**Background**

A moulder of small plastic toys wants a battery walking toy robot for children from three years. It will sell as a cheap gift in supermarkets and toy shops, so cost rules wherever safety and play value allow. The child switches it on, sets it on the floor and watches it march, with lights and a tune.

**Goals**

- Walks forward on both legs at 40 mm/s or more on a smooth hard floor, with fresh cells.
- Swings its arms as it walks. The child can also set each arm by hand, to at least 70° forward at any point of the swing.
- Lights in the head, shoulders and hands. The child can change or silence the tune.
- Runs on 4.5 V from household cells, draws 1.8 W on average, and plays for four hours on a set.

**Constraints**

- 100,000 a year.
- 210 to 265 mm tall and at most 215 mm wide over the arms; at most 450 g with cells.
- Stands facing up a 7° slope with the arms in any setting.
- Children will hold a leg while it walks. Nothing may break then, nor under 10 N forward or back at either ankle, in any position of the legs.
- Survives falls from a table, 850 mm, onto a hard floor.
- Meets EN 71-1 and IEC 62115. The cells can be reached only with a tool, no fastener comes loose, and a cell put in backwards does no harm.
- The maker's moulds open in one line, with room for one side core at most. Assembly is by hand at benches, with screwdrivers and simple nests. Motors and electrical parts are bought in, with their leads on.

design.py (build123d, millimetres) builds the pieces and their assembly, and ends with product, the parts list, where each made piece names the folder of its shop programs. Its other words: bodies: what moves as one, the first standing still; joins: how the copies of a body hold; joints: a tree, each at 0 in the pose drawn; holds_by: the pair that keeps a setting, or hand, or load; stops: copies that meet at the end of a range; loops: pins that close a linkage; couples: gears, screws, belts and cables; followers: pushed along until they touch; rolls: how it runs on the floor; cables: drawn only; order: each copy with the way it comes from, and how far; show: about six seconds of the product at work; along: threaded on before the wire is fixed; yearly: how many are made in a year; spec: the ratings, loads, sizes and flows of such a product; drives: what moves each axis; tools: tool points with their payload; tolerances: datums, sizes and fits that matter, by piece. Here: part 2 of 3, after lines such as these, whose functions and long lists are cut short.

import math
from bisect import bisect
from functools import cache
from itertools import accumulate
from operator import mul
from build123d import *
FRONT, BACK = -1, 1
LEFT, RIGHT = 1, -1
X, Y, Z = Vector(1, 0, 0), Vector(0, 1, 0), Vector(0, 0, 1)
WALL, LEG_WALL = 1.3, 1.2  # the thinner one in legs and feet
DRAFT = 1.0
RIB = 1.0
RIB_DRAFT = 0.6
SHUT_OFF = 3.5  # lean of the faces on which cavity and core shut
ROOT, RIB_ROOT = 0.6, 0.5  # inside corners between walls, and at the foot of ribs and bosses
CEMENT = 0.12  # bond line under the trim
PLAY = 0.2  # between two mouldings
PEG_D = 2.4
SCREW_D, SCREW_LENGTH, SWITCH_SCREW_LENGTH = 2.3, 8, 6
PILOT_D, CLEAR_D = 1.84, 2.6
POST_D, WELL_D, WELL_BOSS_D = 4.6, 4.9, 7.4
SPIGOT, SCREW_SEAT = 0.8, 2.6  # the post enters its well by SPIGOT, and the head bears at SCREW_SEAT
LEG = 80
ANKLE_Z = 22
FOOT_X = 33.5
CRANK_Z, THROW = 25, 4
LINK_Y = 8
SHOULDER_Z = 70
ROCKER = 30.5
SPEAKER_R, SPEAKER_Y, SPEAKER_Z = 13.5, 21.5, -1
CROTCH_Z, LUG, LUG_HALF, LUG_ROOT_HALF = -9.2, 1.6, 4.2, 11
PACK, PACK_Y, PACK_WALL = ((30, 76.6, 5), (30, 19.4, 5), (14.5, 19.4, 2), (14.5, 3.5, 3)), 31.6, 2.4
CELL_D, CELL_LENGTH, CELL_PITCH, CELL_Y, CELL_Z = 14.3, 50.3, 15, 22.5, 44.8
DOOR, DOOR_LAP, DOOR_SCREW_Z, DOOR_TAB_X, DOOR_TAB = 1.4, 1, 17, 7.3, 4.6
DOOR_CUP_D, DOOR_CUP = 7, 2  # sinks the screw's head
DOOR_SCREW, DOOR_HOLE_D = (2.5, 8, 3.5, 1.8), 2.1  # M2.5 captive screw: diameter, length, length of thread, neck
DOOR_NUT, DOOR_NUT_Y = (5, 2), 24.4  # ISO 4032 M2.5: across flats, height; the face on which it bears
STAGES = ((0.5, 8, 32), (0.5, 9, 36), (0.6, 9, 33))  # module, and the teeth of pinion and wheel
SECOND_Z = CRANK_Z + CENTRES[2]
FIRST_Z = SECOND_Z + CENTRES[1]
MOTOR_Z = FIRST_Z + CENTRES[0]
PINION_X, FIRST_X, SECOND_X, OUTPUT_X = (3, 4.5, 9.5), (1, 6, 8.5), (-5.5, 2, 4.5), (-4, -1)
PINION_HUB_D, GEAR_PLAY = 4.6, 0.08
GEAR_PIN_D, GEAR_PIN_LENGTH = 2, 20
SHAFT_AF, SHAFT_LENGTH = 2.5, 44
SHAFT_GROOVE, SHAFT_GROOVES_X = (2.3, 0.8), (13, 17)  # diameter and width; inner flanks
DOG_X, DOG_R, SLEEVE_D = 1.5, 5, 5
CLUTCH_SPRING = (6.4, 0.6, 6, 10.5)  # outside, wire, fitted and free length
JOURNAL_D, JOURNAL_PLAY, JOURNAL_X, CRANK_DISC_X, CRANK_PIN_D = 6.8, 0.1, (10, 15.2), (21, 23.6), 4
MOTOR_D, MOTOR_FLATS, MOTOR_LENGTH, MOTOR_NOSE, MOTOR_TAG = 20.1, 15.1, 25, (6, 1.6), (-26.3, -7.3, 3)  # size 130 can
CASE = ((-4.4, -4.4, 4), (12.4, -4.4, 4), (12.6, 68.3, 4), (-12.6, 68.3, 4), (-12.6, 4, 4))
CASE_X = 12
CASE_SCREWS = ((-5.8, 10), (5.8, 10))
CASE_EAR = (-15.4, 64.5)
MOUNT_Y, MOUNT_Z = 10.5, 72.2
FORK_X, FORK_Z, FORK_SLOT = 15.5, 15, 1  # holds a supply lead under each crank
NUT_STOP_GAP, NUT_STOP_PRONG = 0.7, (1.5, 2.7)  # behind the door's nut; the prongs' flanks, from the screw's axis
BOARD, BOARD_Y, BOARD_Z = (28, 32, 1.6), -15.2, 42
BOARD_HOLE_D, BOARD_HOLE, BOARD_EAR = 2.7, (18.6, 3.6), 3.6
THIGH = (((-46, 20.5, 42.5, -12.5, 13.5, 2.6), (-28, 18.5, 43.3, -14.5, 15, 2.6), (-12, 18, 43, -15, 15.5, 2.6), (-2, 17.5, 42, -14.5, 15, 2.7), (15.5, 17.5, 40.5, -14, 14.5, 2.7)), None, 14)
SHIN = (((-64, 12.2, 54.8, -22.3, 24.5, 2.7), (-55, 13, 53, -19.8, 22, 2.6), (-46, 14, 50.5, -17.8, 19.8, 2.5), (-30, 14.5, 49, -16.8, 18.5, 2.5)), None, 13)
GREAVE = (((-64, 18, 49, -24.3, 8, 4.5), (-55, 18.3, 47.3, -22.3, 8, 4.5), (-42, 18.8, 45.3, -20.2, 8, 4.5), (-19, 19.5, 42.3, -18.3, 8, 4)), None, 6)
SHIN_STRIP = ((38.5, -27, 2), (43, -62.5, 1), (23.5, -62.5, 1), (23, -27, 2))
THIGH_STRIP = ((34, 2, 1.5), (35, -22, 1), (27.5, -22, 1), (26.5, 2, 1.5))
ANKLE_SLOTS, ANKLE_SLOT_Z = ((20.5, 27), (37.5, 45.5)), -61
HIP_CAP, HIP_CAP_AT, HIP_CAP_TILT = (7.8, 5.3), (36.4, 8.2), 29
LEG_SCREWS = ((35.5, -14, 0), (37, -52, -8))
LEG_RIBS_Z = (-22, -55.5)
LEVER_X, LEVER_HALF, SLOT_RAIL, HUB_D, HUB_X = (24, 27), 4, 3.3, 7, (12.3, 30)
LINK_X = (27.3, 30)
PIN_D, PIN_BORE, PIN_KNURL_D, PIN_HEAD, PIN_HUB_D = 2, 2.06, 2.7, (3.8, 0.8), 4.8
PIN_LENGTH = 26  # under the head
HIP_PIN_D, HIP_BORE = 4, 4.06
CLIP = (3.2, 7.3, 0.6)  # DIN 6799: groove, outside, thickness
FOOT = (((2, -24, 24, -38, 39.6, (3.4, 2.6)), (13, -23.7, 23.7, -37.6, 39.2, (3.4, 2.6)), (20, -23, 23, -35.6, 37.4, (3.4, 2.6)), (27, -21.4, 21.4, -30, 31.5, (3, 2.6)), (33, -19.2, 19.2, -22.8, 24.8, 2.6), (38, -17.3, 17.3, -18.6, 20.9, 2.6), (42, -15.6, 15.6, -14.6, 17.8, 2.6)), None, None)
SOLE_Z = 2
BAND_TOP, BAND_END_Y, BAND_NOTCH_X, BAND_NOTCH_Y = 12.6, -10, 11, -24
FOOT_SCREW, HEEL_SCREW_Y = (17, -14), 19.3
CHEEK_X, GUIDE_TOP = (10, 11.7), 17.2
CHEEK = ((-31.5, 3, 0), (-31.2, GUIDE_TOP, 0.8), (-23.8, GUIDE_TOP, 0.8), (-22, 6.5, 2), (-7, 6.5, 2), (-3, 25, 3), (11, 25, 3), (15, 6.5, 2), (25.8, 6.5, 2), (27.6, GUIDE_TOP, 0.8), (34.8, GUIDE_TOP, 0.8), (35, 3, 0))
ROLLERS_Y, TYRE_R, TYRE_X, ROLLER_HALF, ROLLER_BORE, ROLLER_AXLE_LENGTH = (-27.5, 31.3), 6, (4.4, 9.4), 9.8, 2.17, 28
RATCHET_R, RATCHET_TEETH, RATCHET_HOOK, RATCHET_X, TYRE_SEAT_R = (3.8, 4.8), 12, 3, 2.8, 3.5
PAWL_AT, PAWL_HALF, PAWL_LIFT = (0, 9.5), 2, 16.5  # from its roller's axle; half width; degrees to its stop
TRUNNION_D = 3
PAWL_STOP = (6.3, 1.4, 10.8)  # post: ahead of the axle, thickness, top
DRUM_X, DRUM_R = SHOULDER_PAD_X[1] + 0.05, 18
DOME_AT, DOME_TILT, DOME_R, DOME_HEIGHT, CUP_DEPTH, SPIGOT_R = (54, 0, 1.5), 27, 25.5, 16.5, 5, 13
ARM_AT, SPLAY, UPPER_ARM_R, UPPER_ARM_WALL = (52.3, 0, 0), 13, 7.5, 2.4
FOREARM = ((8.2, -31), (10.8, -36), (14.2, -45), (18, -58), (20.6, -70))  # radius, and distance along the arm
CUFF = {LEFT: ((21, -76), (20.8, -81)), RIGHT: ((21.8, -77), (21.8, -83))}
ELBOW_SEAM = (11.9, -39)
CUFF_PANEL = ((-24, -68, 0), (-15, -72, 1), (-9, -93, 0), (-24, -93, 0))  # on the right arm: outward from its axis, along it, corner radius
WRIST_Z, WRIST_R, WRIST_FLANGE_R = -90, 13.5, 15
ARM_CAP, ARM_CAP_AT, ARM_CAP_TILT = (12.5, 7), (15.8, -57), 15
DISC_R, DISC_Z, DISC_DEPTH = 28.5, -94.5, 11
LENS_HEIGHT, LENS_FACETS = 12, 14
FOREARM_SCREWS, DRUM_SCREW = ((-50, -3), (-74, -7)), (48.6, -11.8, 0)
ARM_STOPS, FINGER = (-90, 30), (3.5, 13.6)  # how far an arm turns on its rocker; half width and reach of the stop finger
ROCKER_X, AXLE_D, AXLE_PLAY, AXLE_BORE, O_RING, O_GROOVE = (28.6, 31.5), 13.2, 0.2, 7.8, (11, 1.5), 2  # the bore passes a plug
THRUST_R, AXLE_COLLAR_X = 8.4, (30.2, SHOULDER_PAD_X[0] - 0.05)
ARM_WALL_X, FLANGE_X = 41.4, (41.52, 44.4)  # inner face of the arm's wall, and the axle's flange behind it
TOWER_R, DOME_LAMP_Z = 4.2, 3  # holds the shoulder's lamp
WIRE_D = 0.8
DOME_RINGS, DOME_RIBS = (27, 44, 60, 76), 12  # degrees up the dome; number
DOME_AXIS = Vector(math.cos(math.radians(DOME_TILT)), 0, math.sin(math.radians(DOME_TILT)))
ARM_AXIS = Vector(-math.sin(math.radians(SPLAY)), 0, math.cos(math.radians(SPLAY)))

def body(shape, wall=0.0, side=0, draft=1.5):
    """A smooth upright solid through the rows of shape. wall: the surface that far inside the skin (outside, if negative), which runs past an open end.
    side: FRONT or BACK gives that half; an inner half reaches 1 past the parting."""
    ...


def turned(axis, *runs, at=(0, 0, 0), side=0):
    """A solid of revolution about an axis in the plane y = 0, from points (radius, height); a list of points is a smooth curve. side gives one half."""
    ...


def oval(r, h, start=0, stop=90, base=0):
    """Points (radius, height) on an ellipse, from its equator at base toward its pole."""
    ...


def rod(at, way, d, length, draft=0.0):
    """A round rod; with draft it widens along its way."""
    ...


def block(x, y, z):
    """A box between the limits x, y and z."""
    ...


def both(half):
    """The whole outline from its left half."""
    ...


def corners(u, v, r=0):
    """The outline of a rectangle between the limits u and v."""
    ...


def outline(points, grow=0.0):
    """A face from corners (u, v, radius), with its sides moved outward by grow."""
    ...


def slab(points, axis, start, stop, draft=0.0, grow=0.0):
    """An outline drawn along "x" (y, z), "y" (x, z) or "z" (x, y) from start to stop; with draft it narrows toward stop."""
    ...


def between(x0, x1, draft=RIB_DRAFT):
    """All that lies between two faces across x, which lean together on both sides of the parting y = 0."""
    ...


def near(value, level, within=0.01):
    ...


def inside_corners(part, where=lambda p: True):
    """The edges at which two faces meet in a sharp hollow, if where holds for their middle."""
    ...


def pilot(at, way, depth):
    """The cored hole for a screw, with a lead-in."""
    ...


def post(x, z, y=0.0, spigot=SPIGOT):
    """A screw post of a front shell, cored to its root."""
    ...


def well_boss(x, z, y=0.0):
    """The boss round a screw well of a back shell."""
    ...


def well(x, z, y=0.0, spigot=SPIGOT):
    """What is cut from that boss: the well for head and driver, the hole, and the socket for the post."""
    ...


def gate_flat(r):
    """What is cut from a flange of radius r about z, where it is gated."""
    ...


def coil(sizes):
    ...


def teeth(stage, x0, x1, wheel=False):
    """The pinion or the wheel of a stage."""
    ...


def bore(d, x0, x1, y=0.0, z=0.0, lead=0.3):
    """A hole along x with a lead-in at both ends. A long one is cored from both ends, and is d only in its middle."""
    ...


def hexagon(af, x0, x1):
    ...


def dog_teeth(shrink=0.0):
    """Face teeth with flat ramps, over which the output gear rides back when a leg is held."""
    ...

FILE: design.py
@cache
def make_output_gear():
    """Turns and slides on the dog's round sleeve, which carries no torque; the spring presses it onto the dog's teeth."""
    with BuildPart() as gear:
        add(teeth(2, *OUTPUT_X, wheel=True))
        add(dog_teeth(), mode=Mode.SUBTRACT)
        add(bore(SLEEVE_D + GEAR_PLAY, *OUTPUT_X, lead=0.15), mode=Mode.SUBTRACT)
    return gear.part


@cache
def make_clutch_dog():
    """Pressed on the hexagon between the cranks, where it never moves. Its sleeve carries the output gear and the spring."""
    r, face, start, end, clear = SLEEVE_D / 2, OUTPUT_X[1] + 0.1, -JOURNAL_X[0], JOURNAL_X[0] - 0.1, SHAFT_AF * 2 / math.sqrt(3) + 0.1
    with BuildPart() as dog:
        add(turned(X, (0, start), (r - 0.4, start), (r - 0.09, start + 0.3), (r, face), (DOG_R, face), (DOG_R, DOG_X), (r + 0.2, DOG_X), (r + 0.1, end), (0, end)))
        add(dog_teeth(0.02))
        add(hexagon(SHAFT_AF - 0.09, face, end), mode=Mode.SUBTRACT)
        add(turned(X, (0, start), (clear / 2 + 0.3, start), (clear / 2 + 0.09, start + 0.2), (clear / 2, face), (clear / 2 - 0.4, face + 0.6), (0, face + 0.6)), mode=Mode.SUBTRACT)
    return dog.part


@cache
def make_clutch_spring():
    return coil(CLUTCH_SPRING)


@cache
def make_crank_shaft():
    """The cranks creep into the grooves, which hold them against the clutch spring."""
    d, wide = SHAFT_GROOVE
    with BuildPart() as shaft:
        add(hexagon(SHAFT_AF, -SHAFT_LENGTH / 2, SHAFT_LENGTH / 2))
        add([turned(X * hand, (d / 2, x), (SHAFT_AF, x), (SHAFT_AF, x + wide), (d / 2, x + wide)) for hand in (LEFT, RIGHT) for x in SHAFT_GROOVES_X], mode=Mode.SUBTRACT)
    return shaft.part


@cache
def make_crank():
    """Journal, shoulder, disc and pin, pressed on the hexagon."""
    (inner, shoulder), (disc, face), r = JOURNAL_X, CRANK_DISC_X, JOURNAL_D / 2
    with BuildPart() as crank:
        add(turned(X, (0, inner), (r - 0.3, inner), (r - 0.05, inner + 0.3), (r, shoulder), (r + 0.7, shoulder), (r + 0.8, disc), (THROW + 2.6, disc), (THROW + 2.65, face), (0, face)))
        add(Pos(0, 0, THROW) * turned(X, (0, face), (CRANK_PIN_D / 2, face), (CRANK_PIN_D / 2 - 0.04, LEVER_X[1] + 0.2), (CRANK_PIN_D / 2 - 0.35, LEVER_X[1] + 0.6), (0, LEVER_X[1] + 0.6)))
        add(rod((LEVER_X[1] + 0.6, 0, THROW), -X, 1.5, 4, -DRAFT), mode=Mode.SUBTRACT)
        add([hexagon(SHAFT_AF - 0.09, inner, SHAFT_LENGTH / 2), rod((inner + 0.5, 0, 0), -X, SHAFT_AF - 0.1, 0.5, 35), rod((SHAFT_LENGTH / 2, 0, 0), X, 2, 2)], mode=Mode.SUBTRACT)
    return crank.part


def motor_section(grow, x0, x1, draft=0.0):
    """The size 130 can along x: a circle with two flats."""
    flats = slab(corners((-15, 15), (MOTOR_Z - MOTOR_FLATS / 2 - grow, MOTOR_Z + MOTOR_FLATS / 2 + grow)), "x", x0, x1, -draft)
    return rod((x0, 0, MOTOR_Z), X * math.copysign(1, x1 - x0), MOTOR_D + 2 * grow, abs(x1 - x0), draft) & flats


def case_room(hand):
    return slab(CASE, "x", 0, hand * (CASE_X - WALL), DRAFT, -WALL)


def motor_pocket():
    return motor_section(0.06, -MOTOR_LENGTH - 0.05, 0, RIB_DRAFT)


def pin_seat(hand, z, mouth):
    """The blind hole for one end of a gear's pin."""
    end = hand * (GEAR_PIN_LENGTH / 2 + 0.1)
    return rod((end, 0, z), -X * hand, GEAR_PIN_D + 0.03, abs(end - mouth), RIB_DRAFT)


LUGS = ((MOUNT_Y - LUG / 2, 67.5, MOUNT_Z + 3, MOUNT_Z), (0, CROTCH_Z - 3, -3.6, CROTCH_Z))  # y, lower and upper end, and z of the hole


def lug_holes():
    return [rod((0, y - 2, z), Y, CLEAR_D, 4) for y, _, _, z in LUGS]


def lug_gusset(hand):
    """The lower lug takes the blows from the legs, and so widens toward the case."""
    y, low, top, _ = LUGS[1]
    flare = slab([(hand * x, z, 0) for x, z in ((0, low), (LUG_HALF, low), (LUG_ROOT_HALF, top - 2), (LUG_ROOT_HALF, top), (0, top))], "y", y - LUG, y + LUG)
    return slab(corners((y - LUG / 2, y + LUG / 2), (low, top)), "x", 0, hand * LUG_ROOT_HALF, RIB_DRAFT) & flare


def nut_stop(hand):
    """A fin on the back of the case, which keeps the door's nut in its pocket against the push of the screwdriver. Its forked end clears the screw's tip"""
    (inner, outer), end, floor = NUT_STOP_PRONG, DOOR_NUT_Y - DOOR_NUT[1] - NUT_STOP_GAP, PACK_Y - DOOR_CUP - DOOR_SCREW[1] - 0.6
    half = ((LUG / 2, CASE[1][0] - WALL / 2, 0), (LUG / 2, floor - WALL, RIB_ROOT), (outer, floor - WALL, RIB_ROOT), (outer, end, 0), (inner, end, 0), (inner, floor, 0.4))
    return slab([(y, DOOR_SCREW_Z + z, r) for z, y, r in both(half)], "x", 0, hand * LUG_HALF, RIB_DRAFT)


def on_floor(part, *places):
    """The roots of the bosses that stand at places (y, z) on the floor of a case half."""
    return inside_corners(part, lambda p: near(abs(p.X), CASE_X - WALL) and any(math.dist((p.Y, p.Z), at) < 5 for at in places))


def case_half(hand):
    """What both halves have: bearings, seats for the pins, a fork for a lead, and half of each mounting lug and of the nut's stop."""
    wall = hand * (CASE_X - WALL / 2)
    reach = {LEFT: (FIRST_X[2], SECOND_X[2]), RIGHT: (FIRST_X[0], SECOND_X[0])}[hand]
    with BuildPart() as case:
        add(slab(CASE, "x", 0, hand * CASE_X, DRAFT))
        fillet(case.faces().sort_by(Axis.X)[-(hand > 0)].edges(), ROOT + WALL)
        add(case_room(hand), mode=Mode.SUBTRACT)
        fillet(inside_corners(case.part), ROOT)
        add(rod((hand * (JOURNAL_X[1] - 0.2), 0, CRANK_Z), -X * hand, JOURNAL_D + 2.8, 3.8, DRAFT))
        fillet(inside_corners(case.part), ROOT)
        add([slab(corners((-1.5, 1.5), (FORK_Z + way * FORK_SLOT / 2, FORK_Z + way * (FORK_SLOT / 2 + 1.1))), "x", wall, hand * FORK_X, RIB_DRAFT) for way in (-1, 1)])
        add(slab(corners((-3.4, LINK_Y + 3.4), (-3.4, 3.4), 3.2), "x", hand * 6, wall, -DRAFT))
        for z, x in zip((FIRST_Z, SECOND_Z), reach):
            tip = min(x - 0.2, 0) if hand == RIGHT else x + 0.2
            add(rod((tip, 0, z), X * hand, 4.2, abs(wall - tip), RIB_DRAFT))
            add(pin_seat(hand, z, tip), mode=Mode.SUBTRACT)
        fillet(on_floor(case.part, (0, FIRST_Z), (0, SECOND_Z)), RIB_ROOT)
        add([slab(corners((y - LUG / 2, y + LUG / 2), (low, top)), "x", 0, hand * LUG_HALF, RIB_DRAFT) for y, low, top, _ in LUGS])
        add(lug_gusset(hand))
        fillet(inside_corners(case.part, lambda p: p.Z < CASE[0][1] + 0.4 and abs(p.X) < 8), RIB_ROOT)
        add(nut_stop(hand))
        fillet(case.edges(Select.NEW).filter_by(lambda e: abs((e @ 0.5).X) > 1), RIB_ROOT)
        add(lug_holes(), mode=Mode.SUBTRACT)
        add(bore(JOURNAL_D + JOURNAL_PLAY, *sorted((hand * (CASE_X - WALL), hand * (JOURNAL_X[1] - 0.2))), z=CRANK_Z), mode=Mode.SUBTRACT)
        add([bore(HIP_PIN_D + 0.05, *sorted((hand * 6, hand * CASE_X)), y=y) for y in (0, LINK_Y)], mode=Mode.SUBTRACT)
    return case.part


def case_ear(x):
    y, z = CASE_EAR
    return slab(corners((y - 2.4, -11.6), (z - 2.4, z + 2.4), 1.1), "x", 0, x, RIB_DRAFT)


def across(shapes, y, z):
    """Posts and wells, turned to lie along x."""
    return [Pos(0, y, z) * Rot(0, 0, -90) * shape for shape in shapes]


@cache
def make_case_right():
    """The half with the motor's pocket."""
    end, shelf = -MOTOR_LENGTH - 0.05, MOTOR_Z - MOTOR_FLATS / 2 - 1.8
    with BuildPart() as case:
        add(case_half(RIGHT))
        add(slab(CASE, "x", 0, WALL / 2 - CASE_X, DRAFT, -WALL / 2) & slab(corners((-20, 20), (shelf, 80)), "x", 0, -CASE_X, -DRAFT))
        fillet(inside_corners(case.part, lambda p: near(p.Z, shelf, 0.5) and abs(p.Y) > 1.5), 0.4)
        add(motor_section(1.45, end - 1.3, 0, RIB_DRAFT))
        add(motor_pocket(), mode=Mode.SUBTRACT)
        add(block((end - 2, end), (-14, 14), (MOTOR_Z - 5.2, MOTOR_Z + 5.2)), mode=Mode.SUBTRACT)
        add(pin_seat(RIGHT, FIRST_Z, 0), mode=Mode.SUBTRACT)
        add([shape for y, z in CASE_SCREWS for shape in across([post(0, 0) & block((-5, 5), (WALL / 2 - CASE_X, 2), (-5, 5))], y, z)])
        fillet(on_floor(case.part, *CASE_SCREWS), RIB_ROOT)
        add(case_ear(-8))
        add(pilot((0, *CASE_EAR), -X, 9), mode=Mode.SUBTRACT)
    return case.part


def nose_seat():
    """A sleeve that reaches from the lid over the pinion and takes the motor's nose. It is open toward the first gear, and wraps the nose by 240 degrees."""
    (d, long), wall, (module, _, large) = MOTOR_NOSE, CASE_X - WALL / 2, STAGES[0]
    r = d / 2 + 0.03
    sleeve = turned(X, (r + 0.3, 0.05), (r, 0.35), (r, long), (r - 0.09, wall), (r + 1.4, wall), (r + 1.25, 0.05), at=(0, 0, MOTOR_Z))
    return sleeve - rod((wall + 1, 0, FIRST_Z), -X, module * (large + 2.6), wall + 2, RIB_DRAFT)


@cache
def make_case_left():
    """The lid, which centres the motor's nose over the first gear's pin and keeps the motor in its pocket."""
    with BuildPart() as case:
        add(case_half(LEFT))
        add(nose_seat())
        add([slab(corners((way * (MOTOR_NOSE[0] / 2 + 0.7), way * 11.8), (MOTOR_Z - RIB / 2, MOTOR_Z + RIB / 2)), "x", 0.05, CASE_X - WALL / 2, -RIB_DRAFT) for way in (-1, 1)])
        fillet(inside_corners(case.part, lambda p: p.X > 1 and near(p.Z, MOTOR_Z, 5) and 4 < math.hypot(p.Y, p.Z - MOTOR_Z) < 12), RIB_ROOT)
        add([shape for y, z in CASE_SCREWS for shape in across([well_boss(0, 0) & block((-5, 5), (0, CASE_X - WALL / 2), (-5, 5))], y, z)])
        fillet(on_floor(case.part, *CASE_SCREWS), RIB_ROOT)
        add([shape for y, z in CASE_SCREWS for shape in across(well(0, 0), y, z)], mode=Mode.SUBTRACT)
        add(case_ear(SCREW_SEAT))
        add(rod((0, *CASE_EAR), X, CLEAR_D, 4), mode=Mode.SUBTRACT)
    return case.part


def board_outline():
    """The wide upper part lies on the posts of the back; the lower one passes between the screw bosses."""
    u, v, (x, z) = BOARD[0] / 2, BOARD[1] / 2, BOARD_HOLE
    return outline(both(((x + BOARD_EAR, v, 1), (x + BOARD_EAR, z - BOARD_EAR, 2), (u, z - BOARD_EAR, 1), (u, -v, 1))))


@cache
def make_board():
    with BuildPart() as board:
        extrude(board_outline(), BOARD[2])
        with Locations([(hand * BOARD_HOLE[0], BOARD_HOLE[1], BOARD[2]) for hand in (LEFT, RIGHT)]):
            Hole(BOARD_HOLE_D / 2)
    return board.part


# Legs

ROCKER_PIN_Z = (SHOULDER_Z - ROCKER - 0.3, SHOULDER_Z - ROCKER + 1.6)  # where the rocker's pin runs in the lever


def hub(d, x0, x1, root, y=0.0, z=0.0):
    """A hub along x, drafted both ways from x = root."""
    lean = math.tan(math.radians(RIB_DRAFT))
    return Pos(0, y, z) * turned(X, (0, x0), (d / 2 - lean * (root - x0), x0), (d / 2, root), (d / 2 - lean * (x1 - root), x1), (0, x1))


def pivot_bore(d, x, bar, z=0.0, lead=0.3):
    """The hole in a long hub that reaches over the limits x. It is d under the bar and drafted from there, so that the bar's load does not cock the hub on its pin."""
    r, (x0, x1) = d / 2, x
    start, end = (r + run * math.tan(math.radians(RIB_DRAFT)) for run in (bar[0] - x0 - lead, x1 - lead - bar[1]))
    flare = [] if near(bar[0], x0 + lead) else [(start, x0 + lead)]
    run = ((start + lead, x0), *flare, (r, bar[0]), (r, bar[1]), (end, x1 - lead), (end + lead, x1))
    return Pos(0, 0, z) * turned(X, (0, x0), *run, (0, x1))


@cache
def make_lever():
    """The leg's bone: slots for the crank's and the rocker's pin above the hip, and the ankle's hub below"""
    foot = (FOOT_X - ROLLER_HALF, FOOT_X + ROLLER_HALF)
    with BuildPart() as lever:
        with BuildSketch(Plane.YZ.offset(LEVER_X[0])):
            with Locations((0, (ROCKER_PIN_Z[1] - LEG) / 2)):
                SlotCenterToCenter(ROCKER_PIN_Z[1] + LEG, 2 * LEVER_HALF, rotation=90)
            with Locations((0, (CRANK_Z - THROW + ROCKER_PIN_Z[1]) / 2)):
                SlotCenterToCenter(ROCKER_PIN_Z[1] - CRANK_Z + THROW, CRANK_PIN_D + 2 * SLOT_RAIL, rotation=90)
            for low, high in ((CRANK_Z - THROW - 0.3, CRANK_Z + THROW + 0.3), ROCKER_PIN_Z):
                with Locations((0, (low + high) / 2)):
                    SlotCenterToCenter(high - low, CRANK_PIN_D + 0.25, rotation=90, mode=Mode.SUBTRACT)
        extrude(amount=LEVER_X[1] - LEVER_X[0])
        add([hub(HUB_D, *HUB_X, LEVER_X[0]), hub(PIN_HUB_D, *foot, LEVER_X[0], z=-LEG)])
        add([pivot_bore(HIP_BORE, HUB_X, LEVER_X), pivot_bore(PIN_BORE, foot, LEVER_X, -LEG)], mode=Mode.SUBTRACT)
    return lever.part


@cache
def make_link():
    """As long as the lever and parallel to it, so that the sole stays level"""
    foot = (FOOT_X - ROLLER_HALF, FOOT_X + ROLLER_HALF)
    with BuildPart() as link:
        with BuildSketch(Plane.YZ.offset(LINK_X[0])):
            Circle(HUB_D / 2)
            with Locations((0, -LEG / 2)):
                Rectangle(4.4, LEG)
        extrude(amount=LINK_X[1] - LINK_X[0])
        add(hub(PIN_HUB_D, *foot, LINK_X[0], z=-LEG))
        add([bore(HIP_BORE, *LINK_X), pivot_bore(PIN_BORE, foot, LINK_X, -LEG)], mode=Mode.SUBTRACT)
    return link.part


HIP_PIN_X = HUB_X[1] + 0.15
HIP_PIN_HEAD, HIP_PIN_TIP = (6.5, 1.2), 2.2


@cache
def make_hip_pin():
    """Headed, with a rolled groove for a DIN 6799 clip"""
    r, (head, high), groove = HIP_PIN_D / 2, HIP_PIN_HEAD, -2 * HIP_PIN_X
    with BuildPart() as pin:
        add(turned(Z, (0, high), (head / 2 - 0.3, high), (head / 2, high - 0.3), (head / 2, 0), (r, 0), (r, groove), (CLIP[0] / 2, groove), (CLIP[0] / 2, groove - CLIP[2] - 0.05), (r, groove - CLIP[2] - 0.05), (r, groove - HIP_PIN_TIP + 0.3), (r - 0.3, groove - HIP_PIN_TIP), (0, groove - HIP_PIN_TIP)))
    return pin.part


def foot_pin_profile():
    r, knurl, (head, high), tip, cheek = PIN_D / 2, PIN_KNURL_D / 2, PIN_HEAD, -PIN_LENGTH, CHEEK_X[0] - CHEEK_X[1]
    return (0, high), (head / 2 - 0.2, high), (head / 2, high - 0.2), (head / 2, 0), (knurl, 0), (knurl, cheek + 0.4), (r, cheek - 0.1), (r, tip + 0.4), (r - 0.3, tip), (0, tip)


@cache
def make_foot_pin():
    """An ankle pin. Its shank slides through freely, and only the knurled step under the head bites into the sole's cheek.
    Its tip stands well past the other cheek, and stays in it when a push from the side springs the cheeks apart"""
    with BuildPart() as pin:
        add(turned(Z, *foot_pin_profile()))
    return pin.part


def leg_bodies(side, wall=0.0):
    return [body(shape, wall, side) for shape in (THIGH, SHIN, GREAVE)[: 3 if side == FRONT else 2]]


def leg_inside(side):
    first, *others = leg_bodies(side, WALL / 2)
    return first.fuse(*others)


def cap_dome(size, wall=0.0):
    """The spheroid of an oval cap, which is long along z and faces +x."""
    return Rot(0, 0, 180) * turned(Z, oval(size[1] - wall, size[0] - wall, -90, 90))


def cap_hole(place):
    return place * rod((-1.5, 0, 0), X, PEG_D + 0.4 + PLAY, 10)


HIP_CAP_PLACE = Pos(HIP_CAP_AT[0], 0, HIP_CAP_AT[1]) * Rot(0, -HIP_CAP_TILT, 0)


def leg_notches():
    """Openings in the seam for the lever's arm and hub, the link's pin and the cap's peg"""
    lean, half, end = math.tan(math.radians(SHUT_OFF)), LEVER_HALF + PLAY / 2, LINK_Y + 2.4
    arm = block((0, 40), (-half, half), (LEG_RIBS_Z[1] - 2, 20)) & between(LEVER_X[0] - PLAY / 2 - half * lean, LEVER_X[1] + PLAY / 2 + half * lean, SHUT_OFF)
    pin = slab(((0, -3.2 - end * lean, 0), (end, -3.2, 2), (end, 3.2, 2), (0, 3.2 + end * lean, 0)), "x", 14, 23.5)
    return [arm, rod((14, 0, 0), X, HUB_D + 0.1, 9.5), pin, cap_hole(HIP_CAP_PLACE)]


@cache
def leg_shell(side):
    """One half of the left leg: thigh, shin and, in front, the greave. Two ribs grip the lever."""
    inside = leg_inside(side)
    with BuildPart() as shell:
        for skin in leg_bodies(side):
            add(skin)
        for room in leg_bodies(side, LEG_WALL):
            add(room, mode=Mode.SUBTRACT)
        reach = LEVER_X[1] + (2.5 if side == FRONT else -0.2)
        add([slab(corners((5, reach), (z - RIB / 2, z + RIB / 2)), "y", 0, side * 30, -RIB_DRAFT) & inside for z in LEG_RIBS_Z])
        fillet(inside_corners(shell.part, lambda p: p.X < reach + 1 and any(near(p.Z, z, RIB) for z in LEG_RIBS_Z)), RIB_ROOT)
        if side == FRONT:
            add((body(GREAVE, -0.7, FRONT) & slab(SHIN_STRIP, "y", -12, -32, 2, 0.3)) - body(GREAVE, WALL / 2, FRONT))
            add((body(THIGH, -0.5, FRONT) & slab(THIGH_STRIP, "y", -8, -24, 2, 0.3)) - body(THIGH, WALL / 2, FRONT))
            add([slab(corners(x, (-68, ANKLE_SLOT_Z), 0.8), "y", -12, -32, -DRAFT) for x in ANKLE_SLOTS], mode=Mode.SUBTRACT)
            add([post(*place) & inside for place in LEG_SCREWS])
            fillet(shell.edges(Select.NEW).filter_by(lambda e: any(near(math.dist(((e @ 0.5).X, (e @ 0.5).Z), (x, z)), POST_D / 2, 0.5) for x, z, _ in LEG_SCREWS)), RIB_ROOT)
        else:
            add([well_boss(*place) & body(shape, WALL / 2) for place, shape in zip(LEG_SCREWS, (THIGH, SHIN))])
            fillet(shell.edges(Select.NEW), RIB_ROOT)
            add([cut for place in LEG_SCREWS for cut in well(*place)], mode=Mode.SUBTRACT)
        add(leg_notches(), mode=Mode.SUBTRACT)
    return shell.part


def make_left_leg_front():
    return leg_shell(FRONT)


def make_left_leg_back():
    return leg_shell(BACK)


@cache
def make_right_leg_front():
    return mirror(leg_shell(FRONT), Plane.YZ)


@cache
def make_right_leg_back():
    return mirror(leg_shell(BACK), Plane.YZ)


def oval_cap(size, seat):
    """A hollow oval with a peg, which sits on the surface seat."""
    with BuildPart() as cap:
        add(cap_dome(size))
        add(cap_dome(size, 1.4), mode=Mode.SUBTRACT)
        add(seat, mode=Mode.SUBTRACT)
        add(rod((-0.5, 0, 0), X, PEG_D + 0.4, size[1] - 0.2))
    return cap.part


def hip_cap_seat(gap=CEMENT):
    return HIP_CAP_PLACE.inverse() * body(THIGH, -gap)


@cache
def make_hip_cap():
    return oval_cap(HIP_CAP, hip_cap_seat())


# Feet


def foot_body(wall=0.0):
    return body(FOOT, wall, 0, 0)


def band_screws():
    return [(hand * FOOT_SCREW[0], FOOT_SCREW[1]) for hand in (LEFT, RIGHT)]


def foot_screws():
    """x, y, and the height at which the foot's post stands: on a tab of the band, or at the heel on the sole."""
    return [*((x, y, BAND_TOP) for x, y in band_screws()), (0, HEEL_SCREW_Y, BAND_TOP - LUG)]


def keepers(hand, y):
    """Ribs in the foot at one end of a roller: one closes the pawl's slot, the other stands on the axle"""
    (inner, outer), across_foot = CHEEK_X, (y - 0.55, y + 0.55)
    return [slab(corners((hand * (inner + 0.3), hand * (outer - 0.3)), (y - 2.6, y + 2.6)), "z", GUIDE_TOP, 36, -RIB_DRAFT),
            slab(corners((hand * (inner + 0.8), hand * 24), across_foot), "z", 36, TYRE_R + PIN_D / 2, RIB_DRAFT, 0.25) & slab(
                [(hand * x, z, 0) for x, z in ((outer + 0.5, 0), (outer + 0.25, GUIDE_TOP + 0.5), (inner, GUIDE_TOP + 0.5), (inner, 40), (30, 40), (30, BAND_TOP + 1), (outer + 3.4, BAND_TOP + 1), (outer + 1.5, 0))], "y", -40, 40)]


def toe(end, low, top):
    """All that lies between two heights and ahead of a leaning face, which is at y = end at the top."""
    return slab(((-50, low, 0), (end + (top - low) * math.tan(math.radians(SHUT_OFF)), low, 0), (end, top, 0), (-50, top, 0)), "x", -30, 30)


def toe_notch():
    return toe(BAND_END_Y + PLAY / 2, 0, BAND_TOP + 0.6)


def band_room():
    return toe(BAND_END_Y - PLAY / 2, SOLE_Z, BAND_TOP)


@cache
def make_foot():
    """The dome of the foot. Its open top stands inside the shin, which swings over it."""
    with BuildPart() as foot:
        add(foot_body())
        add(foot_body(LEG_WALL), mode=Mode.SUBTRACT)
        add(toe_notch(), mode=Mode.SUBTRACT)
        add([(rod(at, Z, POST_D, 30, RIB_DRAFT) - pilot(at, Z, 12)) & foot_body(WALL / 2) for at in foot_screws()])
        for hand in (LEFT, RIGHT):
            for y in ROLLERS_Y:
                add([rib & foot_body(WALL / 2) for rib in keepers(hand, y)])
    return foot.part


def band_notches():
    vee = lambda u, half: ((u - half, BAND_TOP + 0.5, 0), (u, BAND_TOP - 2.8, 0.8), (u + half, BAND_TOP + 0.5, 0))
    return [notch for hand in (LEFT, RIGHT) for notch in (slab(vee(hand * BAND_NOTCH_X, 4.5), "y", -45, -29), slab(vee(BAND_NOTCH_Y, 3.2), "x", hand * 16, hand * 30))]


@cache
def make_toe_band():
    """The bright band round the toe, clamped by its two tabs between foot and sole."""
    with BuildPart() as band:
        add(foot_body(0.2) & band_room())
        add(foot_body(LEG_WALL), mode=Mode.SUBTRACT)
        for x, y in band_screws():
            add(slab(corners((x - math.copysign(3, x), 2 * x), (y - 3.4, y + 3.4), 2), "z", BAND_TOP - LUG, BAND_TOP) & foot_body(WALL / 2))
            add(rod((x, y, BAND_TOP), -Z, CLEAR_D, 3), mode=Mode.SUBTRACT)
        add(band_notches(), mode=Mode.SUBTRACT)
    return band.part


ANKLE_PINS_Y = (0, LINK_Y)


def sole_wells():
    return [rod((x, y, BAND_TOP - 2 * LUG), -Z, WELL_D, 12, RIB_DRAFT) for x, y, _ in foot_screws()]


def ankle_hole(y):
    """Through both cheeks, each with a lead-in: tight for the pin's knurl in the first, free for its tip in the second."""
    (inner, outer), near, far = CHEEK_X, PIN_KNURL_D / 2 - 0.02, PIN_D / 2 + 0.03
    return turned(X, (0, -outer - 0.2), (far, -outer - 0.2), (far, -inner - 0.35), (near - 0.02, -inner - 0.1), (near, inner - 1), (near, outer - 0.5), (near + 0.5, outer), (near + 0.8, outer + 0.3), (near + 0.8, 40), (0, 40), at=(0, y, ANKLE_Z))


def open_slot(y, z, d, x):
    """A slot open upward, with a round floor for a pin of diameter d at y, z."""
    flare = d / 2 + 14 * math.tan(math.radians(RIB_DRAFT))
    return rod((-x, y, z), X, d, 2 * x) + slab(((y - d / 2, z, 0), (y + d / 2, z, 0), (y + flare, z + 14, 0), (y - flare, z + 14, 0)), "x", -x, x)


@cache
def make_sole():
    """A plate with two cheeks. Axles and pawls drop into open slots, and the ankle's hubs into a saddle that lines them up with their pins"""
    top, end = SOLE_Z + LEG_WALL, ROLLER_AXLE_LENGTH / 2 + 0.2
    with BuildPart() as sole:
        add(foot_body(LEG_WALL + PLAY) & block((-30, 30), (-50, 50), (SOLE_Z, top)))
        for hand in (LEFT, RIGHT):
            add(slab(corners((hand * CHEEK_X[0], hand * CHEEK_X[1]), (-40, 40)), "z", SOLE_Z + 0.8, 27, 0.5, 0.1) & slab(CHEEK, "x", -20, 20))
        add(slab(corners((-RIB / 2, RIB / 2), (-2, LINK_Y + 2)), "z", ANKLE_Z - 1.2, top - 0.5, -0.5))
        add([rod((x, y, BAND_TOP - LUG), -Z, WELL_BOSS_D - 0.4, BAND_TOP - LUG - top + 0.5, RIB_DRAFT) for x, y, _ in foot_screws()])
        fillet(inside_corners(sole.part, lambda p: near(p.Z, top)), ROOT)
        add([slab(corners((hand * end, hand * (end + RIB)), (y - 1.5, y + 1.5)), "z", TYRE_R + 0.5, top - 0.5, -RIB_DRAFT) for hand in (LEFT, RIGHT) for y in ROLLERS_Y])
        add([rod((-2, y, ANKLE_Z), X, PIN_HUB_D + 0.2, 4) for y in ANKLE_PINS_Y], mode=Mode.SUBTRACT)
        add([ankle_hole(y) for y in ANKLE_PINS_Y], mode=Mode.SUBTRACT)
        for y in ROLLERS_Y:
            add(open_slot(y, TYRE_R, PIN_D + 0.05, CHEEK_X[1] + 1), mode=Mode.SUBTRACT)
            add(open_slot(y + PAWL_AT[0], TYRE_R + PAWL_AT[1], TRUNNION_D + 0.1, CHEEK_X[1] + 1), mode=Mode.SUBTRACT)
            add(slab(((y, GUIDE_TOP - 2, 0), (y + 3, GUIDE_TOP + 1, 0), (y - 3, GUIDE_TOP + 1, 0)), "x", -20, 20), mode=Mode.SUBTRACT)
        add(sole_wells() + [rod((x, y, BAND_TOP), -Z, CLEAR_D, 5) for x, y, _ in foot_screws()], mode=Mode.SUBTRACT)
        add([block((-CHEEK_X[0] + 0.1, CHEEK_X[0] - 0.1), (y - TYRE_R, y + TYRE_R + 5 * (y > 0)), (0, top + 1)) for y in ROLLERS_Y], mode=Mode.SUBTRACT)
        # Posts that keep the pawls from tipping over when the toy is turned upside down; the heel's runs into the screw's boss
        ahead, thick, high = PAWL_STOP
        add([slab(corners((-PAWL_HALF - 1, PAWL_HALF + 1), (y - ahead - thick * (1 + (y > 0)), y - ahead)), "z", high, top - 0.5, -RIB_DRAFT) for y in ROLLERS_Y])
    return sole.part


PAWL_REST = 60  # where the pawl lies on its ratchet, in degrees forward of the top


def on_ratchet(r, angle):
    return (-r * math.sin(math.radians(angle)), r * math.cos(math.radians(angle)))


@cache
def make_roller():
    """A ratchet between two tyre seats, with a plain rim beside it for the gate. Its hooked flanks draw the pawl in when it tries to roll backward"""
    (root, tip), step = RATCHET_R, 360 / RATCHET_TEETH
    points = [(*on_ratchet(r, PAWL_REST + 5 + k * step + a), 0) for k in range(RATCHET_TEETH) for r, a in ((root, 0), (tip, -RATCHET_HOOK), (tip, 7))]
    with BuildPart() as roller:
        add(slab(points, "x", RATCHET_X, -TYRE_X[0], 0.5, 0.02))
        add(rod((RATCHET_X, 0, 0), X, 2 * tip + 0.3, TYRE_X[0] - RATCHET_X))
        add(turned(X, (0, -ROLLER_HALF), (TYRE_SEAT_R - 0.4, -ROLLER_HALF), (TYRE_SEAT_R, -TYRE_X[1]), (TYRE_SEAT_R + 0.1, 0), (TYRE_SEAT_R, TYRE_X[1]), (TYRE_SEAT_R - 0.4, ROLLER_HALF), (0, ROLLER_HALF)))
        add(bore(ROLLER_BORE, -ROLLER_HALF, ROLLER_HALF), mode=Mode.SUBTRACT)
    return roller.part


@cache
def make_tyre():
    """Stretched on its seat by 6 %"""
    with BuildPart() as tyre:
        with BuildSketch(Plane.YZ):
            Circle(TYRE_R)
            Circle(TYRE_SEAT_R - 0.2, mode=Mode.SUBTRACT)
        extrude(amount=TYRE_X[1] - TYRE_X[0])
        fillet(tyre.edges().filter_by(GeomType.CIRCLE).sort_by(SortBy.RADIUS)[-2:], 0.6)
    return tyre.part

@cache
def make_pawl():
    """Hangs over its roller on two trunnions, and falls into the teeth by the weight of its nose"""
    tip = lambda r, angle: (*(u - v for u, v in zip(on_ratchet(r, angle), PAWL_AT)), 0)
    with BuildPart() as pawl:
        add(hub(TRUNNION_D + 0.2, -CHEEK_X[1], CHEEK_X[1], 0))
        add(slab((tip(RATCHET_R[0] + 0.17, PAWL_REST + 3), tip(RATCHET_R[1] + 0.5, PAWL_REST + 1.7 - RATCHET_HOOK), (-7, -1.5, 1.5), (-6, 1.2, 1.2), (0, 1.4, 0), (-0.4, -1.3, 0), tip(RATCHET_R[1] + 0.45, PAWL_REST - 18)), "x", -PAWL_HALF, PAWL_HALF))
    return pawl.part


# Arms, drawn as left ones


def under_cup(side, wall=0.0):
    """All that lies beyond the shoulder's slanted face."""
    face = ((DOME_R - 1, -CUP_DEPTH, 0), (DOME_R + 7, 4, 0), (DOME_R + 7, 30, 0), (-40, 30, 0), (-40, -CUP_DEPTH, 0))
    return Pos(DOME_AT) * Rot(0, 90 - DOME_TILT, 0) * slab(face, "y", -side * 2, side * 28, -DRAFT, wall)


def forearm(hand, wall=0.0, side=0):
    """Upper arm, with a thicker wall, elbow ring and forearm. The left one steps down to a cuff."""
    r, (elbow, top), end = UPPER_ARM_R - UPPER_ARM_WALL * (wall > 0), FOREARM[0], WRIST_Z + wall
    curve = [(radius - wall * 1.05, z) for radius, z in FOREARM + CUFF[hand]]
    last, z = curve[-1]
    if wall:
        step = 1.5 if hand == LEFT else 0.3
        tail = [(last - step, z - 1), (last - step - 0.5, end + 3), (WRIST_R + 0.1, end + 2.8), (WRIST_R + 0.1, end + 1.6), (WRIST_FLANGE_R + 0.2, end + 1.5), (WRIST_FLANGE_R + 0.2, end + 0.1), (WRIST_R + 0.1, end), (WRIST_R + 0.1, end - 8), (0, end - 8)]
        return turned(ARM_AXIS, (0, -10), (r, -10), (r, top + 2), curve, *tail, at=ARM_AT, side=side)
    tail = [[(last - 1.3, z - 1), (last - 1.7, z - 6), (last - 3.2, end + 0.2)]] if hand == LEFT else [[(last - 0.2, z - 2), (last - 1.2, end + 1.7), (last - 3.4, end + 0.2)]]
    return turned(ARM_AXIS, (0, -8), (r, -8), (r, top + 3.2), (elbow, top + 2.6), curve, *tail, (0, end - 0.45), at=ARM_AT, side=side)


def drum(wall=0.0, side=0):
    """The shoulder. Its hollow lies high, which leaves a thick floor where the upper arm joins."""
    r, lift = DRUM_R - wall, (UPPER_ARM_WALL - WALL) / 2
    if wall:
        face = ARM_WALL_X + 2 * (wall - WALL)
        return turned(X, (0, face - 0.4), (r - 2.4, face - 0.4), (r - lift, face + 1.4), (r - lift, 68), (0, 68), at=(0, 0, lift)) & between(face, 80)
    return turned(X, (0, DRUM_X - 0.3), [(r - 6.5, DRUM_X - 0.3), (r - 1.8, DRUM_X + 1.6), (r, DRUM_X + 4.5)], (r, 66), (0, 66), side=side) & between(DRUM_X, 80)


def wrist_keys(play=0.0):
    """Two lugs on a hand's flange, which lie in the arm's seam; z = 0 is the end of the forearm."""
    return [block((-1 - play, 1 + play), (way * (WRIST_FLANGE_R - 0.5), way * (WRIST_FLANGE_R + 1.2 + play)), (WALL + 0.2 - play, WALL + 1.4 + play)) for way in (-1, 1)]


def arm_room(hand, side):
    """The hollow of an arm, with its openings: the axle's seat, the wrist, and the tower, which traps the lamp's flange and pinches its leads in the seam."""
    hollow = (drum(WALL) + forearm(hand, WALL)) - under_cup(side, WALL)
    lid, z, r = -CUP_DEPTH + 3.5, DOME_LAMP_Z, LAMP_SOCKET[0] / 2
    spigot = turned(DOME_AXIS, (0, -CUP_DEPTH - WALL - 1), (SPIGOT_R - WALL, -CUP_DEPTH - WALL - 1), (SPIGOT_R - WALL, lid - 1.2), (0, lid - 0.8), at=DOME_AT)
    tower = turned(DOME_AXIS, (0, lid + 0.3), (r - 0.3, lid + 0.35), (r - 0.3, z - 0.05), (r + 0.45, z - 0.03), (r + 0.45, z + 1.03), (r, z + 1.05), (r, z + 5), (0, z + 5), at=DOME_AT)
    pinch = Plane(DOME_AT, x_dir=Y, z_dir=DOME_AXIS) * block((-WIRE_D / 2, WIRE_D / 2), (0.4 - r, r - 0.4), (lid - 2, lid + 1))
    wrist = Plane(Vector(ARM_AT) + ARM_AXIS * WRIST_Z, x_dir=Y, z_dir=ARM_AXIS)
    return hollow + spigot + pinch + tower + rod((DRUM_X - 4, 0, 0), X, AXLE_D + AXLE_PLAY, 8) + [wrist * key for key in wrist_keys(0.08)]


ARM_CAP_PLACE = Pos(ARM_AT) * Rot(0, -SPLAY, 0) * Pos(ARM_CAP_AT[0], 0, ARM_CAP_AT[1]) * Rot(0, -ARM_CAP_TILT, 0)
ARM_SCREWS = (DRUM_SCREW, *((ARM_AT[0] + ARM_AXIS.X * along, ARM_AXIS.Z * along, y) for along, y in FOREARM_SCREWS))


def arm_stop(side):
    """The block that the rocker's finger meets with its whole flank at an end of the arm's setting, which spares the wires"""
    (half, reach), x, back = FINGER, (ARM_WALL_X - 0.8, FLANGE_X[1] + 0.1), math.radians(ARM_STOPS[1])
    root = math.sqrt((THRUST_R + 0.4) ** 2 - half**2)
    if side == BACK:
        return slab(corners(x, (half, half + 3.4)), "y", root, DRUM_R, -RIB_DRAFT)
    (y0, z0), (y1, z1) = ((-r * math.sin(back) - half * math.cos(back), half * math.sin(back) - r * math.cos(back)) for r in (root, reach))
    return slab(((y0, z0, 0), (-DRUM_R, z0 + 0.2, 0), (-DRUM_R, z1 - 0.2, 0), (y1, z1, 0)), "x", x[0], x[1] + 1) - between(x[1], 80)


def cuff_panel(side):
    """The shallow, angular recess on the inner side of the right cuff."""
    curve = [(r - 0.35, z) for r, z in FOREARM + CUFF[RIGHT]]
    last, z = curve[-1]
    under = turned(ARM_AXIS, (0, curve[0][1]), curve, [(last - 0.2, z - 2), (last - 1.2, WRIST_Z + 1.7), (last - 3.4, WRIST_Z + 0.2)], (last - 4, WRIST_Z - 5), (0, WRIST_Z - 5), at=ARM_AT)
    return Pos(ARM_AT) * Rot(0, -SPLAY, 0) * slab(CUFF_PANEL, "y", -side, side * 25, -DRAFT) - under


def arm_solid(hand, side):
    with BuildPart() as arm:
        add(drum(0, side))
        add(forearm(hand, 0, side))
        add(under_cup(side), mode=Mode.SUBTRACT)
        add(turned(DOME_AXIS, (0, -CUP_DEPTH - 1.2), (SPIGOT_R, -CUP_DEPTH - 1.2), (SPIGOT_R, -CUP_DEPTH + 3), (SPIGOT_R - 0.4, -CUP_DEPTH + 3.5), (TOWER_R, -CUP_DEPTH + 3.8), (TOWER_R, DOME_LAMP_Z + 1.9), (TOWER_R - 0.3, DOME_LAMP_Z + 2.2), (0, DOME_LAMP_Z + 2.3), at=DOME_AT, side=side))
    return arm.part


@cache
def arm_shell(hand, side):
    solid = arm_solid(hand, side)
    inside = (drum(WALL - 0.5) + turned(ARM_AXIS, (0, -32), [(r - WALL / 2, z) for r, z in FOREARM[1:] + CUFF[hand]], (0, -85), at=ARM_AT)) - under_cup(side, WALL / 2)
    with BuildPart() as shell:
        add(solid)
        add(arm_room(hand, side), mode=Mode.SUBTRACT)
        seams = (ELBOW_SEAM, FOREARM[-1], CUFF[LEFT][0]) if hand == LEFT else (ELBOW_SEAM,)
        add([Plane(Vector(ARM_AT) + ARM_AXIS * z, z_dir=ARM_AXIS) * Solid.make_torus(r + 0.55, 0.9) for r, z in seams], mode=Mode.SUBTRACT)
        if hand == RIGHT:
            add(cuff_panel(side), mode=Mode.SUBTRACT)
        if side == FRONT:
            add([post(*place) & inside for place in ARM_SCREWS])
        else:
            add([well_boss(*place) & inside for place in ARM_SCREWS])
            add([cut for place in ARM_SCREWS for cut in well(*place)], mode=Mode.SUBTRACT)
        add(arm_stop(side) & inside)
        add(cap_hole(ARM_CAP_PLACE), mode=Mode.SUBTRACT)
    return shell.part


def make_left_arm_front():
    return arm_shell(LEFT, FRONT)


def make_left_arm_back():
    return arm_shell(LEFT, BACK)


@cache
def make_right_arm_front():
    return mirror(arm_shell(RIGHT, FRONT), Plane.YZ)


@cache
def make_right_arm_back():
    return mirror(arm_shell(RIGHT, BACK), Plane.YZ)


def forearm_cap_seat(gap=CEMENT):
    curve = [(r + gap, z) for r, z in FOREARM + CUFF[LEFT]]
    return ARM_CAP_PLACE.inverse() * turned(ARM_AXIS, (0, curve[0][1]), curve, (0, curve[-1][1]), at=ARM_AT)


@cache
def make_forearm_cap():
    return oval_cap(ARM_CAP, forearm_cap_seat())


@cache
def make_rocker():
    """The arm's hollow axle, with a groove for the friction ring, and the crank that the leg's lever swings.
    Collar and flange hold the arm's flat face against the torso's pad with 0.22 of end float, so that the arm tilts by 0.7 degrees at most"""
    (inner, outer), r, ring, (half, reach) = ROCKER_X, AXLE_D / 2, (DRUM_X + ARM_WALL_X) / 2, FINGER
    with BuildPart() as rocker:
        add(turned(X, (0, inner - 0.1), (r, inner + 0.1), (r, ring - O_GROOVE / 2 - 0.05), (O_RING[0] / 2 + 0.02, ring - O_GROOVE / 2), (O_RING[0] / 2 + 0.02, ring + O_GROOVE / 2), (r, ring + O_GROOVE / 2 + 0.05), (r, FLANGE_X[0] + 1), (0, FLANGE_X[0] + 1)))
        web = slab(((-r - 0.3, -1, 0), (-3, -ROCKER - 3, 2.7), (3, -ROCKER - 3, 2.7), (r + 0.3, -1, 0)), "x", inner - 1, outer + 1)
        add(web & between(inner + 0.15, outer))
        add([rod((x0 - 1, 0, 0), X, 2 * THRUST_R, x1 - x0 + 2) & between(x0, x1) for x0, x1 in (AXLE_COLLAR_X, FLANGE_X)])
        add(block((FLANGE_X[0] + 0.2, FLANGE_X[1] + 1), (-half, half), (1 - r, -reach)) & between(FLANGE_X[0] + 0.3, FLANGE_X[1]))
        add(Pos(0, 0, -ROCKER) * turned(X, (0, LEVER_X[0] - 0.4), (CRANK_PIN_D / 2 - 0.4, LEVER_X[0] - 0.4), (CRANK_PIN_D / 2 - 0.05, LEVER_X[0]), (CRANK_PIN_D / 2 - 0.05, outer - 1), (0, outer - 1)))
        add(rocker_bore(), mode=Mode.SUBTRACT)
    return rocker.part


def rocker_bore(length=19):
    return rod((ROCKER_X[0] - 1, 0, 0), X, AXLE_BORE, length, RIB_DRAFT)


LAMP_SOCKET = (5.15, 7.6)  # bore and outside for a 5 mm lamp
CUP_COLLAR_Z, HUB_LAMP_Z, LENS_LAMP_Z = 0.5, -1, -1.5


@cache
def make_shoulder_cup():
    """A bowl whose floor rises over the arm's spigot to a collar round the lamp's tower."""
    r, floor, hole, boss = DOME_R, -CUP_DEPTH + CEMENT, TOWER_R + PLAY, TOWER_R + PLAY + 1.2
    with BuildPart() as cup:
        add(turned(Z, (SPIGOT_R + 0.55, floor), [(r - 3.2, floor), (r - 1.2, floor + 1.6), (r - 0.2, floor + 4), (r, 1.8)], (r - 0.2, 2.2), (r - 1.35, 2.2), (r - 1.45, -0.4), (r - 2.2, -0.4), (r - 2.6, floor + 2.4), (r - 3.8, floor + 1.2),
                   (SPIGOT_R + 1.45, floor + 1.2), (SPIGOT_R + 1.35, 0), (boss, CUP_COLLAR_Z + 1.2), (boss - 0.1, CUP_COLLAR_Z + 3), (hole, CUP_COLLAR_Z + 3), (hole, CUP_COLLAR_Z + 0.4), (hole + 0.4, CUP_COLLAR_Z), (SPIGOT_R + 0.16, -1.1), (SPIGOT_R + 0.22, floor + 0.4)))
    return cup.part


@cache
def make_shoulder_dome():
    """Clear, with rings and ribs that spread the lamp's light."""
    r = DOME_R - 1.62
    with BuildPart() as lens:
        add(turned(Z, (r - 1.15, -0.4), (r - 0.02, -0.4), oval(r - 0.03, DOME_HEIGHT - 2, base=2), oval(r - 1.2, DOME_HEIGHT - 3.2, 90, 0, 2)))
        for turn in map(math.radians, DOME_RINGS):
            with Locations((0, 0, 2 + (DOME_HEIGHT - 2.25) * math.sin(turn))):
                Torus((r - 0.3) * math.cos(turn), 0.7)
        skin = turned(Z, oval(r + 0.22, DOME_HEIGHT - 1.75, DOME_RINGS[0], DOME_RINGS[-1], 2), oval(r - 0.6, DOME_HEIGHT - 2.6, DOME_RINGS[-1], DOME_RINGS[0], 2))
        rib = skin & slab(corners((1, r + 1), (-0.6, 0.6)), "z", 0, DOME_HEIGHT + 1, DRAFT)
        add([Rot(0, 0, 360 * (k + 0.5) / DOME_RIBS) * rib for k in range(DOME_RIBS)])
    return lens.part


def wrist_flange():
    """The flange of either hand, from its bore outward and down; z = 0 is the end of the forearm."""
    return (WRIST_R - 1.4, WALL + 1.4), (WRIST_FLANGE_R, WALL + 1.4), (WRIST_FLANGE_R, WALL + 0.2), (WRIST_R, WALL + 0.2)


@cache
def make_hand_lens():
    """The right hand: a faceted lens with the lamp's socket inside."""
    hole, boss = LAMP_SOCKET
    with BuildPart() as lens:
        for k, (r, z) in enumerate(oval(WRIST_R - 0.15, -LENS_HEIGHT + 1, 0, 72, -1)[::2]):
            with BuildSketch(Plane.XY.offset(z)):
                RegularPolygon(r, LENS_FACETS)
        loft(ruled=True)
        add(turned(Z, (0, WALL + 1.4), *wrist_flange()[1:], (WRIST_R - 0.05, -1), (0, -1)))
        add(wrist_keys())
        add(gate_flat(WRIST_FLANGE_R), mode=Mode.SUBTRACT)
        add(turned(Z, (0, WALL + 2), (WRIST_R - 1.5, WALL + 2), oval(WRIST_R - 1.9, -LENS_HEIGHT + 3.1, base=-1)), mode=Mode.SUBTRACT)
        add(rod((0, 0, LENS_LAMP_Z), -Z, boss, LENS_HEIGHT + LENS_LAMP_Z - 1.7, DRAFT))
        add(rod((0, 0, LENS_LAMP_Z), -Z, hole + 0.05, 8, -RIB_DRAFT), mode=Mode.SUBTRACT)
    return lens.part


HUB_DEPTH = 9


@cache
def make_disc_hub():
    """The left wrist: a cup with the lamp's socket in its floor."""
    hole, boss = LAMP_SOCKET
    with BuildPart() as cup:
        add(turned(Z, *wrist_flange(), (WRIST_R - 0.14, -HUB_DEPTH + 0.5), (WRIST_R - 0.6, -HUB_DEPTH), (hole / 2 + 0.1, -HUB_DEPTH), (hole / 2, HUB_LAMP_Z - 3), (hole / 2, HUB_LAMP_Z), (boss / 2, HUB_LAMP_Z), (boss / 2 + 0.15, 1.5 - HUB_DEPTH), (WRIST_R - 1.6, 1.5 - HUB_DEPTH)))
        fillet(inside_corners(cup.part, lambda p: p.Z < 0), ROOT)
        fillet(inside_corners(cup.part), 0.3)
        add(wrist_keys())
        add(gate_flat(WRIST_FLANGE_R), mode=Mode.SUBTRACT)
    return cup.part


def dish(wall=0.0):
    """The curve of the hand disc, from its rim to its middle."""
    return [(r, DISC_Z - WRIST_Z - 1.5 - (DISC_DEPTH - 1.5) * (1 - (r / DISC_R) ** 2.6) + wall * (1 + (r / DISC_R) ** 3 / 3)) for r in (DISC_R - wall, 25, 21.5, 17, 11, 5, 0)]


def disc_middle():
    return turned(Z, (0, 0), (DISC_R - 0.7, 0), dish(0.7))


@cache
def make_hand_disc():
    """A clear dish with a rim, a ring and spokes, and a collar that is cemented over the hub."""
    rim, middle = DISC_Z - WRIST_Z, disc_middle()
    spokes = rim - 0.3
    with BuildPart() as disc:
        add(turned(Z, (DISC_R - 1.15, rim), (DISC_R + 0.03, rim), dish(), dish(1.2)[::-1]))
        add(turned(Z, (WRIST_R + 0.45, -0.6), (WRIST_R + 1.8, -0.6), (WRIST_R + 2.05, -20), (WRIST_R - 0.08, -20), (WRIST_R + 0.14, -1)) & middle)
        add(turned(Z, (22, rim - 0.1), (23, rim - 0.1), (23.4, -20), (21.6, -20)) & middle)
        fillet(inside_corners(disc.part), ROOT)
        add([Rot(0, 0, 30 * k) * slab(corners((WRIST_R + 1.2, DISC_R - 1), (-0.5, 0.5)), "z", spokes, -20, -DRAFT) & middle for k in range(12)])
        fillet(inside_corners(disc.part, lambda p: not near(p.Z, spokes)), RIB_ROOT)
    return disc.part


# Bought parts


def shank(d, length):
    """A pan-head thread-forming screw with a cross recess."""
    with BuildPart() as screw:
        add(turned(Z, (0, -length), (0.25, -length), (d / 2, 0.8 * d - length), (d / 2, 0), (2.2, 0), [(2.2, 1), (1.95, 1.55), (1.45, 1.9)], (0, 1.9)))
        with BuildSketch(Plane.XY.offset(1.9)):
            Rectangle(2.3, 0.55)
            Rectangle(0.55, 2.3)
        extrude(amount=-1.1, mode=Mode.SUBTRACT)
    return screw.part


@cache
def make_screw():
    return shank(SCREW_D, SCREW_LENGTH)


@cache
def make_switch_screw():
    return shank(SCREW_D, SWITCH_SCREW_LENGTH)


@cache
def make_door_screw():
    """A captive pan-head machine screw: its neck is long enough for the thread to leave the nut before it reaches the door."""
    d, length, thread, neck = DOOR_SCREW
    with BuildPart() as screw:
        add(turned(Z, (0, -length), (d / 2 - 0.3, -length), (d / 2, 0.3 - length), (d / 2, thread - length), (neck / 2, thread - length), (neck / 2, 0), (2.2, 0), [(2.2, 1), (1.95, 1.55), (1.45, 1.9)], (0, 1.9)))
        with BuildSketch(Plane.XY.offset(1.9)):
            Rectangle(2.3, 0.55)
            Rectangle(0.55, 2.3)
        extrude(amount=-1.1, mode=Mode.SUBTRACT)
    return screw.part


@cache
def make_door_nut():
    af, high = DOOR_NUT
    with BuildPart() as nut:
        with BuildSketch():
            RegularPolygon(af / 2, 6, major_radius=False)
            Circle(DOOR_SCREW[0] / 2, mode=Mode.SUBTRACT)
        extrude(amount=high)
    return nut.part


def dowel(d, length):
    with BuildPart() as pin:
        Cylinder(d / 2, length, align=(Align.CENTER, Align.CENTER, Align.MIN))
        chamfer(pin.edges().filter_by(GeomType.CIRCLE), d / 10)
    return pin.part


@cache
def make_gear_pin():
    return dowel(GEAR_PIN_D, GEAR_PIN_LENGTH)


@cache
def make_roller_axle():
    return dowel(PIN_D, ROLLER_AXLE_LENGTH)


@cache
def make_clip():
    groove, outside, thick = CLIP
    with BuildPart() as clip:
        with BuildSketch():
            Circle(outside / 2)
            Circle(groove / 2, mode=Mode.SUBTRACT)
            Rectangle(outside, 0.84 * groove, align=(Align.MIN, Align.CENTER), mode=Mode.SUBTRACT)
        extrude(amount=thick)
    return clip.part


@cache
def make_friction_ring():
    with BuildPart() as ring:
        Torus(sum(O_RING) / 2, O_RING[1] / 2)
    return ring.part


@cache
def make_motor_can():
    x, y, z = MOTOR_TAG
    with BuildPart() as can:
        add(Pos(0, 0, -MOTOR_Z) * motor_section(0, -MOTOR_LENGTH, 0))
        add([rod((-MOTOR_LENGTH, 0, 0), -X, 10, 2), rod((0, 0, 0), X, *MOTOR_NOSE)])
        add([block((x - 0.7, -MOTOR_LENGTH), (y - 0.15, y + 0.15), (way * z - 0.9, way * z + 0.9)) for way in (-1, 1)])
        add(rod((-MOTOR_LENGTH - 1, 0, 0), X, 2.04, 30), mode=Mode.SUBTRACT)
    return can.part


@cache
def make_motor_rotor():
    with BuildPart() as rotor:
        add(rod((-MOTOR_LENGTH - 0.95, 0, 0), X, 2, MOTOR_LENGTH + 0.95 + PINION_X[2]))
    return rotor.part


@cache
def make_cell():
    r = CELL_D / 2
    with BuildPart() as cell:
        add(turned(Z, (0, 0), (r - 0.4, 0), (r, 0.5), (r, CELL_LENGTH - 1.7), (r - 0.4, CELL_LENGTH - 1.2), (2.55, CELL_LENGTH - 1.2), (2.55, CELL_LENGTH), (0, CELL_LENGTH)))
    return cell.part


LEAD = (1.25, -3.6)  # where a wire is soldered to a lamp's lead


def lamp(d, height):
    with BuildPart() as led:
        add(turned(Z, (0, 0), (d / 2 + 0.4, 0), (d / 2 + 0.4, 1), (d / 2, 1), oval(d / 2, d / 2, base=height - d / 2)))
        add([block((way * LEAD[0] - 0.25, way * LEAD[0] + 0.25), (-0.25, 0.25), (-4, 0)) for way in (-1, 1)])
    return led.part


@cache
def make_eye_lamp():
    return lamp(3, 5.2)


@cache
def make_lamp():
    return lamp(5, 8.6)


SPEAKER_TAG = (3, 10, 3.2)


@cache
def make_speaker():
    x, y, z = SPEAKER_TAG
    with BuildPart() as speaker:
        add(turned(Z, (0, 1.2), (SPEAKER_R - 1.5, 0.6), (SPEAKER_R - 1.5, 0), (SPEAKER_R, 0), (SPEAKER_R, 2.2), (SPEAKER_R - 1.5, 2.2), (7, 4), (7, 7.5), (0, 7.5)))
        add([block((way * x - 1, way * x + 1), (y - 1, y + 1), (2, z)) for way in (-1, 1)])
    return speaker.part


SWITCH_PIN = (3, -8)  # pitch, and where a wire is soldered
